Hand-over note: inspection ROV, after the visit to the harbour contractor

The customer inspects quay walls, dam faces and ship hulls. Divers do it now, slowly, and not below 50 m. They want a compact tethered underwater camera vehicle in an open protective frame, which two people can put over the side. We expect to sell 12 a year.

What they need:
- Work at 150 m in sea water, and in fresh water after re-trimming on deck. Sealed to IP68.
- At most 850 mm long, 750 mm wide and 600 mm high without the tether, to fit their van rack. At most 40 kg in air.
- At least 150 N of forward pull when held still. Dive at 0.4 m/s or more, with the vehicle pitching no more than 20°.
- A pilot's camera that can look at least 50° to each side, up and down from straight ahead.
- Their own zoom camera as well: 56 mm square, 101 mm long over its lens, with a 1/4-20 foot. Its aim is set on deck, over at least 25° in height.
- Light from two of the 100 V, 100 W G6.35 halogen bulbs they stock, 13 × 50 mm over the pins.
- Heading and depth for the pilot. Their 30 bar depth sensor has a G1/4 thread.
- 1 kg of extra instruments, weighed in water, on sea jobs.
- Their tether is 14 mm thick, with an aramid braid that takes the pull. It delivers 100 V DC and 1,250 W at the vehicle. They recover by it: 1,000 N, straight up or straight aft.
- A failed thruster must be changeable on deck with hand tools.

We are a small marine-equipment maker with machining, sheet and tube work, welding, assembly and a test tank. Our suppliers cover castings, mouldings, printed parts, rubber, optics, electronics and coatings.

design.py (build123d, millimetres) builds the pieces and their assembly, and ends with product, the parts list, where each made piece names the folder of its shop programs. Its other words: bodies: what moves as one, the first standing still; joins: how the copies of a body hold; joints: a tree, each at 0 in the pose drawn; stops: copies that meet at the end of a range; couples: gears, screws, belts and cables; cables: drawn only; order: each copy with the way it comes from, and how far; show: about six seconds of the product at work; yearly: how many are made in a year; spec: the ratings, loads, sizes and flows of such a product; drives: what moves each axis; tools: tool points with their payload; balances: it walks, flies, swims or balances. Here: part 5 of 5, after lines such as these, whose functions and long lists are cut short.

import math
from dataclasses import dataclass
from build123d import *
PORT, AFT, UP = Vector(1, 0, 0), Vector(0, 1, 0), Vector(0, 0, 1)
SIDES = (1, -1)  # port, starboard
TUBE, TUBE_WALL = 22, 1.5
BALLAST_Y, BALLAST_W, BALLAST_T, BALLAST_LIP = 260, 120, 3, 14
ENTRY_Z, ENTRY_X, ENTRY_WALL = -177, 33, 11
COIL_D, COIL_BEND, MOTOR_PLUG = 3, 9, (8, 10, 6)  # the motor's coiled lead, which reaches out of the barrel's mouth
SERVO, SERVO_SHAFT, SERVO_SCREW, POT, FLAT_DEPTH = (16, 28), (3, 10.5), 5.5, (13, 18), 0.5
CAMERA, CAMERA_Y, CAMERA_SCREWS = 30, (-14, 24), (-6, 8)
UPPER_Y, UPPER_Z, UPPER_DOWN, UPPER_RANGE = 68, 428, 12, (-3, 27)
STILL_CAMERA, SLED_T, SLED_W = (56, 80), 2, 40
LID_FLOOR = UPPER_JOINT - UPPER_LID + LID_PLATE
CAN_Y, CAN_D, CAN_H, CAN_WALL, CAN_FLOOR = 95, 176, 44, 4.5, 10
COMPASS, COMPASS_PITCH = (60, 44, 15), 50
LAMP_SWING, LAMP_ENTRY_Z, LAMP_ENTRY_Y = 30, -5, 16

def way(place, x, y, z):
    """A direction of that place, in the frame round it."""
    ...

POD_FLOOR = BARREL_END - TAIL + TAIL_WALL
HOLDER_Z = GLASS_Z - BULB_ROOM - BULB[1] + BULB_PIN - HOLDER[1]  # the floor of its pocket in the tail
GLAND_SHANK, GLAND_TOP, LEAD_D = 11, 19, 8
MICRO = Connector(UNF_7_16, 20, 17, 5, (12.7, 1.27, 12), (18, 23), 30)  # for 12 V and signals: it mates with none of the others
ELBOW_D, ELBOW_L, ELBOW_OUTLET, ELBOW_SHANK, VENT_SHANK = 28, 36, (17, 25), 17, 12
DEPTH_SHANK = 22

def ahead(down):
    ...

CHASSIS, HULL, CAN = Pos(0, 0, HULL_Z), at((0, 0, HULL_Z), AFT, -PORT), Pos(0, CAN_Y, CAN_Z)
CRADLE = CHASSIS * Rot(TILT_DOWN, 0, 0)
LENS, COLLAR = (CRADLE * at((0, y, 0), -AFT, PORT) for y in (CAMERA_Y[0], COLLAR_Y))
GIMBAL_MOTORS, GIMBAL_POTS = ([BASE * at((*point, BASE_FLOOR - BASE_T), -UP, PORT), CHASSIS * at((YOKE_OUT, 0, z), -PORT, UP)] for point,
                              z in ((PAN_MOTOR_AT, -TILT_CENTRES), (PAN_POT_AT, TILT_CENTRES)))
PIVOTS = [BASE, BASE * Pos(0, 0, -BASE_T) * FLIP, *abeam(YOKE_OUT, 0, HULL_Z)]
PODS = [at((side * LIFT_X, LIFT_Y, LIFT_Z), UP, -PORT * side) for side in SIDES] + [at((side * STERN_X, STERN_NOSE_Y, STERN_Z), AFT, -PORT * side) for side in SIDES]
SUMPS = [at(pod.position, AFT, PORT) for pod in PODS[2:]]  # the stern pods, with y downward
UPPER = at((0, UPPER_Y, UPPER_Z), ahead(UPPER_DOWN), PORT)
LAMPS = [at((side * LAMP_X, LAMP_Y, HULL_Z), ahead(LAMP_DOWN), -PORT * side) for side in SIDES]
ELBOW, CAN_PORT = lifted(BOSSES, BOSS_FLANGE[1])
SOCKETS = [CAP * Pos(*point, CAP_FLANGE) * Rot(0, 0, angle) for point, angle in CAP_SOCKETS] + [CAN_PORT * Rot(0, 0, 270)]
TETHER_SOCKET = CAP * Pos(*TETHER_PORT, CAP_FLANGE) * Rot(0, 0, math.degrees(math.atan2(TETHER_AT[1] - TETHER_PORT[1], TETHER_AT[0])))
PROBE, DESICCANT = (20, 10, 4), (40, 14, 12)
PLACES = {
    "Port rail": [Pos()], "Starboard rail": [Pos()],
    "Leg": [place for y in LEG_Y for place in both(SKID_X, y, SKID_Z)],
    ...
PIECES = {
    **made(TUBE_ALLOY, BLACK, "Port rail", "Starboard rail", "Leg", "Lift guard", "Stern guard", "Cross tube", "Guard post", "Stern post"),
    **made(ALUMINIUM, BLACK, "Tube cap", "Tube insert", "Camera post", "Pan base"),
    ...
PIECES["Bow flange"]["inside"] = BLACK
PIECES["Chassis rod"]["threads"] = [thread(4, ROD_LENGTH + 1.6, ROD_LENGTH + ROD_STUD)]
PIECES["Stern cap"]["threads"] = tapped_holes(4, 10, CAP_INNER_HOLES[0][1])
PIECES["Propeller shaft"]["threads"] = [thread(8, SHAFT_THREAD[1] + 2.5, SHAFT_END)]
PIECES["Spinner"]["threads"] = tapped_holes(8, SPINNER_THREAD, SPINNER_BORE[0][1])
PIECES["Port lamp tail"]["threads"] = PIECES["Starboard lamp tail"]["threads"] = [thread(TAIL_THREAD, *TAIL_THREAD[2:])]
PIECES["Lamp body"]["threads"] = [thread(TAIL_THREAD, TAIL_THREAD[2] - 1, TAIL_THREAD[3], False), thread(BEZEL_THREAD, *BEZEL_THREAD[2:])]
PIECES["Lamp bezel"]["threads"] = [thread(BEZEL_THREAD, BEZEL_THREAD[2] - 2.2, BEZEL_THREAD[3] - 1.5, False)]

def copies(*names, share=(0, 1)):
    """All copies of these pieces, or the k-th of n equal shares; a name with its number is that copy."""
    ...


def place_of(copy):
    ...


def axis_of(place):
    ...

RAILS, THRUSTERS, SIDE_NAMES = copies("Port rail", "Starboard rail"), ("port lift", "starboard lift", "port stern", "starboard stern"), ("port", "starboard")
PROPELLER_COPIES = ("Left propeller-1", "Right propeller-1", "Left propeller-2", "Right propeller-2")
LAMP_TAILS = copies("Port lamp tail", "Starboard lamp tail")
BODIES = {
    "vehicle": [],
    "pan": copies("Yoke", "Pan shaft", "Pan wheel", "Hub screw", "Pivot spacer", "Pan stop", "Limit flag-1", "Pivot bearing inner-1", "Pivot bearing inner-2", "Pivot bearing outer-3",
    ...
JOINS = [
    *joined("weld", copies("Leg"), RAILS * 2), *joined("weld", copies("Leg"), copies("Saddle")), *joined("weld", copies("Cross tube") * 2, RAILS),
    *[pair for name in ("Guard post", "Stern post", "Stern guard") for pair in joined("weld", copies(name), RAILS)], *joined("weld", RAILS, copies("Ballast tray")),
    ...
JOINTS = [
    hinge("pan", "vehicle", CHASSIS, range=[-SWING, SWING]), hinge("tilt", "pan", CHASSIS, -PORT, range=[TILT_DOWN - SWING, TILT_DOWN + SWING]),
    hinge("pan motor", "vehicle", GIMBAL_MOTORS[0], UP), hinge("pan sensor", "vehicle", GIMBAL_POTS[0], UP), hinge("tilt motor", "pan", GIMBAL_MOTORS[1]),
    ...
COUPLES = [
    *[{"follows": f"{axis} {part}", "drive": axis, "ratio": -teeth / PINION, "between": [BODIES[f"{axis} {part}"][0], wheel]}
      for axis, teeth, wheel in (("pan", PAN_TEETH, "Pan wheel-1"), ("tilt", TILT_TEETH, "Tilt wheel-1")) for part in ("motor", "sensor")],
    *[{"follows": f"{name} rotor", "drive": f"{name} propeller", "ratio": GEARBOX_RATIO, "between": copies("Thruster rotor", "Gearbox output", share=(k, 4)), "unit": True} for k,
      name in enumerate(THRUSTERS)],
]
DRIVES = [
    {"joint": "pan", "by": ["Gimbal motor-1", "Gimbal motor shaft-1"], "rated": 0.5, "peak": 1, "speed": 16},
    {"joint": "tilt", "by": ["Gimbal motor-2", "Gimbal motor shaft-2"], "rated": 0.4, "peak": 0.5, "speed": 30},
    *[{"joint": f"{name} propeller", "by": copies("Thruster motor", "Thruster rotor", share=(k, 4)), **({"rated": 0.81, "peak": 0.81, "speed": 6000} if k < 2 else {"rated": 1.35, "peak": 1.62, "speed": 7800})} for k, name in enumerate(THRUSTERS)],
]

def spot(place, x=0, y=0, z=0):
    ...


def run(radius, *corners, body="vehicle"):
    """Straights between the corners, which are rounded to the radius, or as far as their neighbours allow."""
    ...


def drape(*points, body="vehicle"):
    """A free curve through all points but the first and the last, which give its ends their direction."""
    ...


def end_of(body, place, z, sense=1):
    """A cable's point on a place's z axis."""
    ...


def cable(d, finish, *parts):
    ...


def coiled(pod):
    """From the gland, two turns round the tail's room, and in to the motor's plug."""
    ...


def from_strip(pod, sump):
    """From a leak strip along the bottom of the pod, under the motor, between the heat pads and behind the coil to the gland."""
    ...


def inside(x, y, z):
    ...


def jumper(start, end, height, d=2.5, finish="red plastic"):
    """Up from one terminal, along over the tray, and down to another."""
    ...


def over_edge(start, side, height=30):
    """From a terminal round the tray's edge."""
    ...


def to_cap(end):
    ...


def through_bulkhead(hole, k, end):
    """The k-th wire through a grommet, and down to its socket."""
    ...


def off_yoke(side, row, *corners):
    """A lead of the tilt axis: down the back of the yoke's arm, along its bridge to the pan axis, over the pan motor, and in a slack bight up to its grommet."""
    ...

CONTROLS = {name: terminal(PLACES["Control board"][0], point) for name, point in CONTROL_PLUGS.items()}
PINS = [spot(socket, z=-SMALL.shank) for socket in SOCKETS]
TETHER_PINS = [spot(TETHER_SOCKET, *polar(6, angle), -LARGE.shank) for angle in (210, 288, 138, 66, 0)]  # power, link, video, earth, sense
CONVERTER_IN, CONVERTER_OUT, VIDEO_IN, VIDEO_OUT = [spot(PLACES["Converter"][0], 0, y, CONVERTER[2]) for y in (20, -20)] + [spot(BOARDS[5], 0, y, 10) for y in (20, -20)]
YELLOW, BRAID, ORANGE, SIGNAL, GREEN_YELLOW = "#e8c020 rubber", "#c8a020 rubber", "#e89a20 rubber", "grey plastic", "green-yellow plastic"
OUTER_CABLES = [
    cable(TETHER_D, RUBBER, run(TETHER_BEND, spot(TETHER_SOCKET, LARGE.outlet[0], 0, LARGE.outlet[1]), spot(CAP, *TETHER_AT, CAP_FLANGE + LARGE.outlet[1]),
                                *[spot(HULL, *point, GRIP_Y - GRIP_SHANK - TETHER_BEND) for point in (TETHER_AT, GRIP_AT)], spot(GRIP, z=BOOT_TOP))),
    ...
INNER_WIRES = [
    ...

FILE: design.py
    *[cable(2.5, SIGNAL, run(10, start, inside(start.X, start.Y, height), inside(x, start.Y + 40, top), *to_cap(end))) for start, height, x, top, end in (
        (CONTROLS["link"], 36, 12, 64, TETHER_PINS[1]), (VIDEO_OUT, 40, -12, 64, TETHER_PINS[2]),
        (CONTROLS["sensors"], 36, -36, 60, spot(PLACES["Depth sensor"][0], z=-DEPTH_SHANK)), (CONTROLS["housings"] + AFT * 4, 40, 30, 66, PINS[6]),
        (VIDEO_IN + PORT * 8, 62, 22, 70, PINS[6] + UP * 3))],
    cable(2.5, SIGNAL, run(10, *over_edge(CONTROLS["housings"] - AFT * 4, -1), inside(-40, 400, -36), *to_cap(PINS[7]))),
    cable(2, SIGNAL, run(10, *over_edge(CONTROLS["sensors"] - AFT * 4, -1), inside(0, 110, -78), spot(PLACES["Leak probe"][0], z=PROBE[2]))),
    jumper(CONTROLS["camera"] + PORT * 2, VIDEO_IN, 58, finish=SIGNAL),
    # Gimbal
    *[cable(2, SIGNAL, run(8, start, inside(start.X, start.Y, z), inside(x, 58, z + 12), inside(x, 58, 30), *through_bulkhead(0, k, CONTROLS["pan"] + PORT * (3 * k - 4.5)))) for k,
      (start, z, x) in enumerate((
        (spot(GIMBAL_MOTORS[0], z=-SERVO[1]), -16, -18), (spot(GIMBAL_POTS[0], z=-POT[1]), -20, -24)))],
    *[cable(2, SIGNAL, run(6, start, inside(start.X, start.Y, -44.5), inside(1.2 * start.X, 38, -44.5), inside(start.X, 68, -44.5), inside(start.X, 68, -12),
                           inside(-34, 56, 12), inside(-34, 56, 30),
                           *through_bulkhead(0, 2 + k, CONTROLS["pan"] + PORT * (1.5 + 3 * k)))) for k, start in enumerate(spot(place, z=8) for place in PLACES["Limit switch"][:2])],
    off_yoke(1, 0, spot(GIMBAL_POTS[1], -POT[0] / 2, 0, -12), inside(56, 0, 10), inside(44, 13, 2)),
    off_yoke(1, 1, spot(GIMBAL_MOTORS[1], SERVO[0] / 2, 0, -16), inside(60, 0, -6), inside(45, 15, -10)),
    *[off_yoke(-1, row, spot(place, z=8), spot(place, z=19), inside(-50 - 3 * row, 11, -17)) for row, place in enumerate(PLACES["Limit switch"][2:])],
    cable(2.5, "black plastic", end_of("tilt", LENS, CAMERA_Y[0] - CAMERA_Y[1], -1),
          drape(inside(0, 30, 4), inside(0, 48, 2), inside(0, 66, 14), inside(0, 48, 34), inside(0, 60, 44)),
          run(9, *through_bulkhead(1, 0, CONTROLS["camera"] - PORT * 2))),
    # Inside the pods, the lamps, the upper camera and the can
    *[cable(COIL_D, "black plastic", coiled(pod)) for pod in PODS],
    *[cable(1.2, SIGNAL, run(4, spot(pod, 4, 0, POD_FLOOR + PROBE[2]), spot(pod, 4, 0, ENTRY_Z - 2.5), spot(pod, ENTRY_X - GLAND_SHANK, 0, ENTRY_Z - 2.5))) for pod in PODS[:2]],
    *[cable(1, SIGNAL, from_strip(pod, sump)) for pod, sump in zip(PODS[2:], SUMPS)],
    *[cable(1.5, finish, run(5, spot(lamp, x, side * (LAMP_ENTRY_Y - GLAND_SHANK), LAMP_ENTRY_Z), spot(lamp, x, 0, LAMP_ENTRY_Z), spot(lamp, x, 0, HOLDER_Z), body=f"{name} lamp"))
      for lamp, side, name in zip(LAMPS, SIDES, SIDE_NAMES) for x, finish in ((-1.6, "white plastic"), (0, GREEN_YELLOW), (1.6, "white plastic"))],
    # These four are long enough for their lids to come off
    *[cable(2, SIGNAL, run(7, spot(ELBOW, x, 0, -ELBOW_SHANK), spot(ELBOW, x, 0, -ELBOW_SHANK - 8), *[spot(UPPER, *corner) for corner in corners], body="upper camera"))
      for x, corners in ((-1.5, ((36, 28, 30), (-38, 28, 30), (-42, -10, -22), (-STILL_CAMERA[0] / 2, -10, -22))),
                         (1.5, ((36, 28, 18), (-46, 24, 18), (-44, -28, -10), (-20, -46, -22), (0, -45, -24), (0, -45, LID_FLOOR + PROBE[2]))))],
    *[cable(2, SIGNAL, run(9, spot(CAN_PORT, x, 0, -MICRO.shank), spot(CAN_PORT, x, 0, -MICRO.shank - 14), *[spot(CAN, *corner) for corner in corners]))
      for x, corners in ((-1.5, ((55, 35, -21), (50, -36, -21), (-55, -36, -21), (-55, 0, -9), (-COMPASS[0] / 2, 0, -9))),
                         (1.5, ((-62, 10, -26), (-30, -58, -18), (0, -50, -18), (0, -50, CAN_FLOOR - CAN_H + PROBE[2]))))],
]


# ---------------------------------------------------------------- order of assembly

def put(names, direction, travel):
    return [{"put": copies(*names) if isinstance(names, tuple) else copies(names), "from": [round(value, 6) for value in direction], "travel": travel}]


def fit(travel, *names, share=(0, 1)):
    """Piece after piece, each copy along its own z axis: from above it, or, with a negative travel, from below."""
    steps = []
    for name in names:
        ways = {}
        for copy in copies(name, share=share):
            ways.setdefault(tuple(axis_of(place_of(copy))), []).append(copy)
        for axis, batch in ways.items():
            steps += put(tuple(batch), Vector(*axis) * math.copysign(1, travel), abs(travel))
    return steps


def singly(travel, *names):
    return fit(travel, *copies(*names))


def first(*names):
    return [{"put": copies(*names)}]


def along(names, *moves):
    """Its way out, move by move."""
    return [{"put": copies(*names) if isinstance(names, tuple) else copies(names), "path": [list(move) for move in moves]}]


def wrapped(name, how):
    return [{"put": [band], "in_place": how} for band in copies(name)]


def group(name, *steps):
    return [{"group": name, "steps": [step for part in steps for step in part]}]


def thruster(k):
    name, share, out = THRUSTERS[k], (k, 4), Vector(*axis_of(PODS[k]))
    bearings = zip(copies("Shaft bearing inner", share=share), copies("Shaft bearing outer", share=share))
    probe = fit(170, f"Leak probe-{4 + k}") if k < 2 else along(f"Leak strip-{k - 1}", UP * 15, out * 130)
    return [
        *group(f"{name} shaft", first(f"Propeller shaft-{k + 1}"), *[put(rings, out, 112) for rings in bearings], fit(96, "Shaft circlip", share=share)),
        *group(f"{name} motor", first(*copies("Thruster motor", "Thruster rotor", "Thruster gearbox", "Gearbox output", "Motor plug", share=share)),
               put(f"Drive key-{k + 1}", way(PODS[k], 1, 0, 0), 10), fit(35, "Motor plate", "Gearbox screw", share=share)),
        *group(f"{name} cartridge", first(f"Seal carrier-{k + 1}"), fit(25, f"Lip seal-{2 * k + 1}", f"Oil ring-{k + 1}", f"Lip seal-{2 * k + 2}"),
               put(f"@{name} shaft", -out, 141),
               fit(35, "Bore circlip", share=share), put(f"@{name} motor", -out, 30), fit(30, "Plate screw", "Oil screw", share=share),
               fit(-150, "Pod seal", share=share)),
        *group(name, first(f"Barrel-{k + 1}"), fit(-15, "Tail cap", share=share), put(f"Fin-{k + 1}", way(PODS[k], 1, 0, 0), 15), fit(20, f"Penetrator-{k + 1}"),
               fit(170, "Heat pad", share=share), probe, put(f"@{name} cartridge", out, 155),
               fit(70, "Thrust washer", share=share), fit(35, "Nose washer", "Nose screw", "Drive pin", share=share), fit(70, PROPELLER_COPIES[k]),
               fit(30, "Propeller washer", "Propeller nut", "Spinner", "Spinner screw", share=share)),
    ]


def lamp(k):
    share = (k, 2)
    return [*group(f"{SIDE_NAMES[k]} lamp", first(LAMP_TAILS[k]), fit(20, f"Penetrator-{5 + k}"), fit(25, "Lamp seal", "Bulb holder", "Holder screw", "Bulb", share=share),
                   fit(60, "Lamp body", share=share), fit(20, "Glass seal", "Lamp glass", "Lamp bezel", share=share)),
            *put(f"@{SIDE_NAMES[k]} lamp", PORT * SIDES[k], 14)]


def plugged(socket, *parts):
    return put(parts, axis_of(socket), 20)


def pivot(k):
    return put((f"Pivot bearing outer-{k}", f"Pivot bearing inner-{k}"), axis_of(PIVOTS[k - 1]), 10)


ORDER = [
    # Frame
    *first("Port rail"), *put("Cross tube", -PORT, 20), *put("Starboard rail", -PORT, 20), *fit(20, "Leg-1", "Leg-2"), *put(("Leg-3", "Leg-4"), -AFT, 30),
    *fit(220, "Saddle"), *fit(20, "Guard post", "Lift guard"),
    *[step for k, side in enumerate(SIDES) for step in (*group(f"{SIDE_NAMES[k]} guard", first(f"Stern guard-{k + 1}"), fit(-20, f"Stern post-{k + 1}")),
                                                        *along(f"@{SIDE_NAMES[k]} guard", AFT * 7, UP * 7, PORT * side * 240))],
    *fit(20, "Tube cap", "Tube insert", "Frame plug"), *put("Float pad", UP, 20), *fit(30, "Ballast tray"),
    *[step for k, name in enumerate(SIDE_NAMES) for step in (*group(f"{name} bracket", first(f"Can bracket-{k + 1}"), fit(10, "Mount nut", share=(k, 2))),
                                                             *put(f"@{name} bracket", -UP, 20))],
    # Posts
    *put("Camera post", UP, 130), *fit(20, "Saddle screw", "Post screw", "Bond screw", "Bond washer-3", "Bond terminal-3", "Bond nut-3"), *fit(150, "Saddle liner"),
    # Gimbal
    *group("camera", first("Cradle"), fit(15, "Tilt wheel", "Wheel screw", "Limit flag-2"), put("Main camera", way(CRADLE, 0, 0, 1), 40), fit(15, "Camera screw"),
           put(("Lens barrel", "Lens front"), axis_of(LENS), 15), fit(45, "Lens collar", "Collar screw")),
    *group("yoke", first("Yoke"), fit(-10, "Pan shaft"), pivot(3), pivot(4), put(("Gimbal motor-2", "Gimbal motor shaft-2"), PORT, 15),
           put(("Potentiometer-2", "Potentiometer shaft-2"), PORT, 15),
           fit(15, "Gimbal screw-3", "Gimbal screw-4", "Limit switch-3", "Limit switch-4"), put("@camera", -AFT, 70), fit(20, "Pivot screw", "Tilt stop"),
           put(("Pinion-3", "Pinion-4"), -PORT, 10),
           fit(15, "Pinion screw", share=(1, 2)), wrapped("Wire tie", "tied")),
    *group("pan wheel", first("Pan wheel"), fit(15, "Pan stop", "Limit flag-1")),
    *group("gimbal", first("Pan base"), pivot(1), fit(-15, "Pivot spacer"), pivot(2), put(("Gimbal motor-1", "Gimbal motor shaft-1"), UP, 20),
           put(("Potentiometer-1", "Potentiometer shaft-1"), UP, 20),
           fit(15, "Gimbal screw-1", "Gimbal screw-2", "Limit switch-1", "Limit switch-2"), fit(-10, "Pinion-1", "Pinion-2"), fit(15, "Pinion screw", share=(0, 2)),
           put("@yoke", UP, 50), put("@pan wheel", -UP, 20), fit(15, "Hub screw")),
    *group("bulkhead", first("Bulkhead"), fit(15, "Grommet", "Desiccant", "Leak probe-1"), put("@gimbal", -AFT, 20), fit(20, "Base screw")),
    # Chassis and hull
    *group("tray", first("Tray"), fit(-15, "Standoff")), *group("tow eye", first("Tow plate"), put("Tow eye", AFT, 15)),
    *group("chassis", first("Stern cap"), fit(-40, "Hull seal"), fit(15, "Cap key"),
           fit(30, "Socket", "Signal socket-1", "Signal socket-2", "Tether socket", "Depth sensor", "Vent plug-1", "Anode washer-5", "Anode washer-6", "Anode-3", "Hull anode screw"),
           put("@tow eye", AFT, 20), fit(30, "Tow screw"),
           fit(45, *copies("Socket nut")[:8], "Tether nut", "Earth washer", "Earth terminal", "Earth screw"), put("@tray", -AFT, 40),
           fit(45, "Tray screw"), along(("Converter", "Fuse block"), UP * 3, -AFT * 6, UP * 40), fit(20, "Brake chopper", "Unit screw"),
           fit(-30, "Chassis rod"), fit(-20, "Chassis guide"), put("@bulkhead", -AFT, 20), fit(20, "Rod screw"), fit(25, "Bulkhead screw"),
           *[along(board, UP * 12, PORT * math.copysign(140, place_of(board).position.X)) for board in copies("Driver board", "Video driver", "Control board")],
           fit(20, "Board screw")),
    *group("hull", first("Hull tube"), fit(-15, "Bow flange"), *[put(f"{name}-{k + 1}", PORT * side, 20) for name in ("Lift lug", "Stern lug") for k, side in enumerate(SIDES)],
           put(("Tether eye", "Grip lug"), UP, 15), fit(20, "Lamp stem", *copies("Bond washer")[:2], *copies("Bond terminal")[:2], "Bond bolt", *copies("Bond nut")[:2]),
           put("@chassis", AFT, 620), fit(20, "Cap screw", "Bond washer-4", "Bond terminal-4", "Cap bond screw")),
    *put("@hull", UP, 330),
    *[step for k in (1, 2) for step in (*group(f"strap {k}", first(f"Hull strap-{k}"), fit(20, f"Strap liner-{k}")), *put(f"@strap {k}", UP, 90))], *fit(20, "Strap bolt"),
    *[along(nut, -UP * 50, PORT * math.copysign(240, place_of(nut).position.X))[0] for nut in copies("Strap nut")],
    # Lower can and dome
    *group("can lid", first("Can lid"), fit(-20, "Can seal"), fit(30, "Compass", "Compass screw")),
    *group("can", first("Can"), *[put(f"Can lug-{k + 1}", way(place, 1, 0, 0), 15) for k, place in enumerate(PLACES["Can lug"])], fit(30, "Socket boss-2", "Signal socket-3"),
           along("Socket nut-9", way(CAN_PORT, 0, 0, -15), UP * 40), fit(50, "Leak probe-3"), put("@can lid", UP, 30), fit(40, "Can screw")),
    *along("@can", -UP * 8, -AFT * 380), *fit(30, "Mount screw"),
    *fit(-90, "Dome seal", "Dome"), *fit(-120, "Dome ring"), *fit(35, "Ring screw"),
    # Thrusters
    *[step for k in range(4) for step in thruster(k)],
    *[step for name in THRUSTERS[:2] for step in along(f"@{name}", -AFT * 15, UP * 260)], *[step for name in THRUSTERS[2:] for step in along(f"@{name}", -UP * 8, AFT * 360)],
    *singly(12, *copies("Fin washer", share=(0, 2))), *singly(28, "Fin bolt"),

    *[along(nut, way(place_of(nut), 0, 0, 50), -UP * 45, PORT * math.copysign(240, place_of(nut).position.X))[0] for nut in copies("Fin washer", share=(1, 2)) + copies("Fin nut")],
    # Upper camera
    *group("lid", first("Upper lid"), fit(20, "Lid seal", "Lid key", "Leak probe-2", "Camera sled", "Sled screw", "Second camera", "Tripod screw", "Latch catch"),
           fit(10, "Latch screw", share=(0, 2))),
    *group("upper camera", first("Upper housing"), fit(20, "Trunnion", "Socket boss-1", "Window seal", "Window", "Window bezel", "Bezel screw", "Vent plug-2", "Elbow connector"),
           along("Socket nut-10", way(ELBOW, 0, 0, -15), -ahead(UPPER_DOWN) * 90), put("@lid", -ahead(UPPER_DOWN), 125),
           *[along((f"Latch base-{k + 1}", f"Latch lever-{k + 1}"), way(place, 2.5, 0, 0), way(place, 0, 0, 15)) for k, place in enumerate(PLACES["Latch base"])],
           fit(10, "Latch screw", share=(1, 2))),
    *put("@upper camera", UP, 110), *put(("Friction washer-1", "Friction washer-2"), UP, 40), *fit(25, "Swing stop", "Friction washer-3", "Friction washer-4", "Clamp screw"),
    *put(("Knob", "Knob cap"), PORT, 30),
    # Lamps, floats, ballast and leads
    *lamp(0), *lamp(1), *[along(pin, way(place_of(pin), 0, 0, 60), PORT * side * 200)[0] for pin, side in zip(copies("Lamp stop"), SIDES)], *fit(20, "Lamp screw"),
    *[step for k, name in enumerate(SIDE_NAMES) for step in (
        *group(f"{name} float", first(f"Float tube-{k + 1}"), fit(15, "Float cap", share=(k, 2)), put(f"Float band-{2 * k + 1}", -AFT, 140),
               put(f"Float band-{2 * k + 2}", AFT, 60)), *along(f"@{name} float", AFT * 18, UP * 40))],
    *[step for k, name in enumerate(SIDE_NAMES) for step in (
        *group(f"{name} keel", first(f"Keel weight-{k + 1}"), fit(45, "Keel bolt", "Trim bolt", share=(k, 2))), *put(f"@{name} keel", -UP, 50))],
    *fit(20, "Keel nut"), *singly(25, "Trim weight"), *fit(20, "Trim washer", "Wing nut"),
    *fit(15, "Anode-1", "Anode-2"), *fit(30, "Anode screw", *copies("Anode washer")[:4], "Anode nut"),
    *plugged(SOCKETS[0], "Plug", "Plug contacts", *copies("Signal plug")[:2], *copies("Signal contacts")[:2]), *plugged(SOCKETS[8], "Signal plug-3", "Signal contacts-3"),
    *put(("Tether grip", "Bend restrictor"), AFT, 20), *fit(20, "Grip nut"), *plugged(TETHER_SOCKET, "Tether plug", "Tether contacts"),
    *put("Shackle", AFT, 30), *fit(30, "Shackle pin"), *wrapped("Lead tie", "tied"), *wrapped("Pod band", "opened"),
]

SHOW = [
    {"light": True, "seconds": 0.5},
    {"move": {f"{name} propeller": turns * 360 for name, turns in zip(THRUSTERS[:2], (3, -3))}, "seconds": 1.2, "steady": True},
    {"move": {**{f"{name} propeller": turns * 360 for name, turns in zip(THRUSTERS[2:], (3, -3))}, "tilt": -35}, "seconds": 1.2,
     "steady": True},
    {"move": {**{f"{name} propeller": turns * 360 for name, turns in zip(THRUSTERS[2:], (0, -6))}, "pan": 50, "tilt": 10}, "seconds": 1.2},
    {"move": {"pan": -50, "tilt": 45, "upper camera": 20}, "seconds": 1.4},
    {"move": {**{f"{name} propeller": 0 for name in THRUSTERS[:2]}, "pan": 0, "tilt": 0, "upper camera": 0}, "seconds": 1.2},
]

product = {
    "name": "Tethered inspection ROV with tube frame",
    "yearly": 12,
    "pieces": PIECES,
    "bodies": BODIES,
    "joins": JOINS,
    "joints": JOINTS,
    "stops": [{"joint": "upper camera", "at": end, "between": ["Swing stop-1", "Camera post-1"]} for end in UPPER_RANGE]
    + [{"joint": f"{name} lamp", "at": end * LAMP_SWING, "between": copies("Lamp stop", "Lamp stem", share=(k, 2))} for k, name in enumerate(SIDE_NAMES) for end in SIDES],
    "couples": COUPLES,
    "drives": DRIVES,
    "tools": [{"on": "Ballast tray-1", "at": [0, BALLAST_Y, TUBE + BALLAST_T], "payload_kg": 1}],
    # It swims; its centre of buoyancy stands 28 above its centre of mass, and both lie 53 aft of the lift thrusters.
    # The controller therefore reads the pitch from the compass, and holds the lift thrust back so that it stays within 15°: 44 N in a steady dive, for 0.5 m/s.
    "balances": True,
    # 100 V DC, 11.5 A at most: from the surface unit's isolated supply, down the tether to the fuse block. That unit's stop button opens the tether's contactor.
    #   It holds 100 V at the fuse block by the tether's sense pair, and so gives up to 115 V into 150 m of 4 mm2 cores.
    #   Thruster motors, 2.5 A each in the stern pods and 1.5 A each in the lift pods: a fused way, a driver board, a socket on the stern cap and a three-core lead each.
    #   A shunt in each leg and a comparator switch a stern thruster's bridge off at 3 A and a lift thruster's at 1.5 A, driving or braking; what a braking motor feeds back, the chopper on the seventh way burns above 115 V.
    #   A timer on each driver board rests its bridge for 16 s after 2.5 s above 2.8 A: a fouled stern motor then takes 5 W in the mean, and a fouled lift motor 9 W, of the 30 W that its pod sheds.
    #   Lamps, 1 A each, lit only in water: the fifth driver board dims both, and brings them up over a second, through two sockets and three-core leads.
    #   The duty stays under 98%, which keeps the bridges' bootstrap capacitors charged.
    # Earth: the tether's green and yellow core, on a screw of its own in the stern cap; the surface unit watches the insulation against it.
    #   From two more screws it goes by the third cores to each motor and lamp. One bonding lead takes it on to the hull, and a second to the frame.
    #   Toothed washers on bare pads join the leads, the anodes, each pod's fin to its lug, and each seal carrier to its barrel.
    #   Each pod's leak probe lies at its lowest place, under the motor, between a motor's core and earth behind 47 k, so that water there trips the surface unit.
    # 12 V, 4 A: from the converter on the sixth way, to the control board; through it the cameras, the video driver and the compass. Optocouplers part it from the bridges.
    #   Pan and tilt motors, 0.3 A each: the control board's L293D, by its pan and tilt sockets.
    # 5 V, 0.15 A: from the control board's regulator. Potentiometers and limit switches: the pan and tilt sockets. Depth sensor and the hull's leak probe: the sensor socket.
    #   Compass, zoom and the other two leak probes: the housings' socket, by the leads to the can and the upper camera. Half a second without commands shuts all bridges down.
    # Signals: RS-485 on the tether's pair. Both cameras go to the video driver, which sends the one that the pilot picks up the tether's coaxial line.
    "cables": OUTER_CABLES + INNER_WIRES,
    "order": ORDER,
    "show": SHOW,
    "spec": {"grams": 33400,  # an estimate: the 33 litres of sea water that the vehicle displaces, less a few newtons of spare lift
             "volts": 100, "watts": 1150, "ip": 68, "mates": [["Stern cap-1", "G1/4"]],
             "loads": [*[{"on": eye, "newtons": 1000, "way": list(pull)} for eye in copies("Tether eye", "Tow eye") for pull in (UP, AFT)],  # lifted out, and hauled back, by the strop
                       *[{"on": propeller, "newtons": thrust, "way": axis_of(pod)} for propeller, pod, thrust in zip(PROPELLER_COPIES, PODS, (51, 51, 85, 85))]]},
}
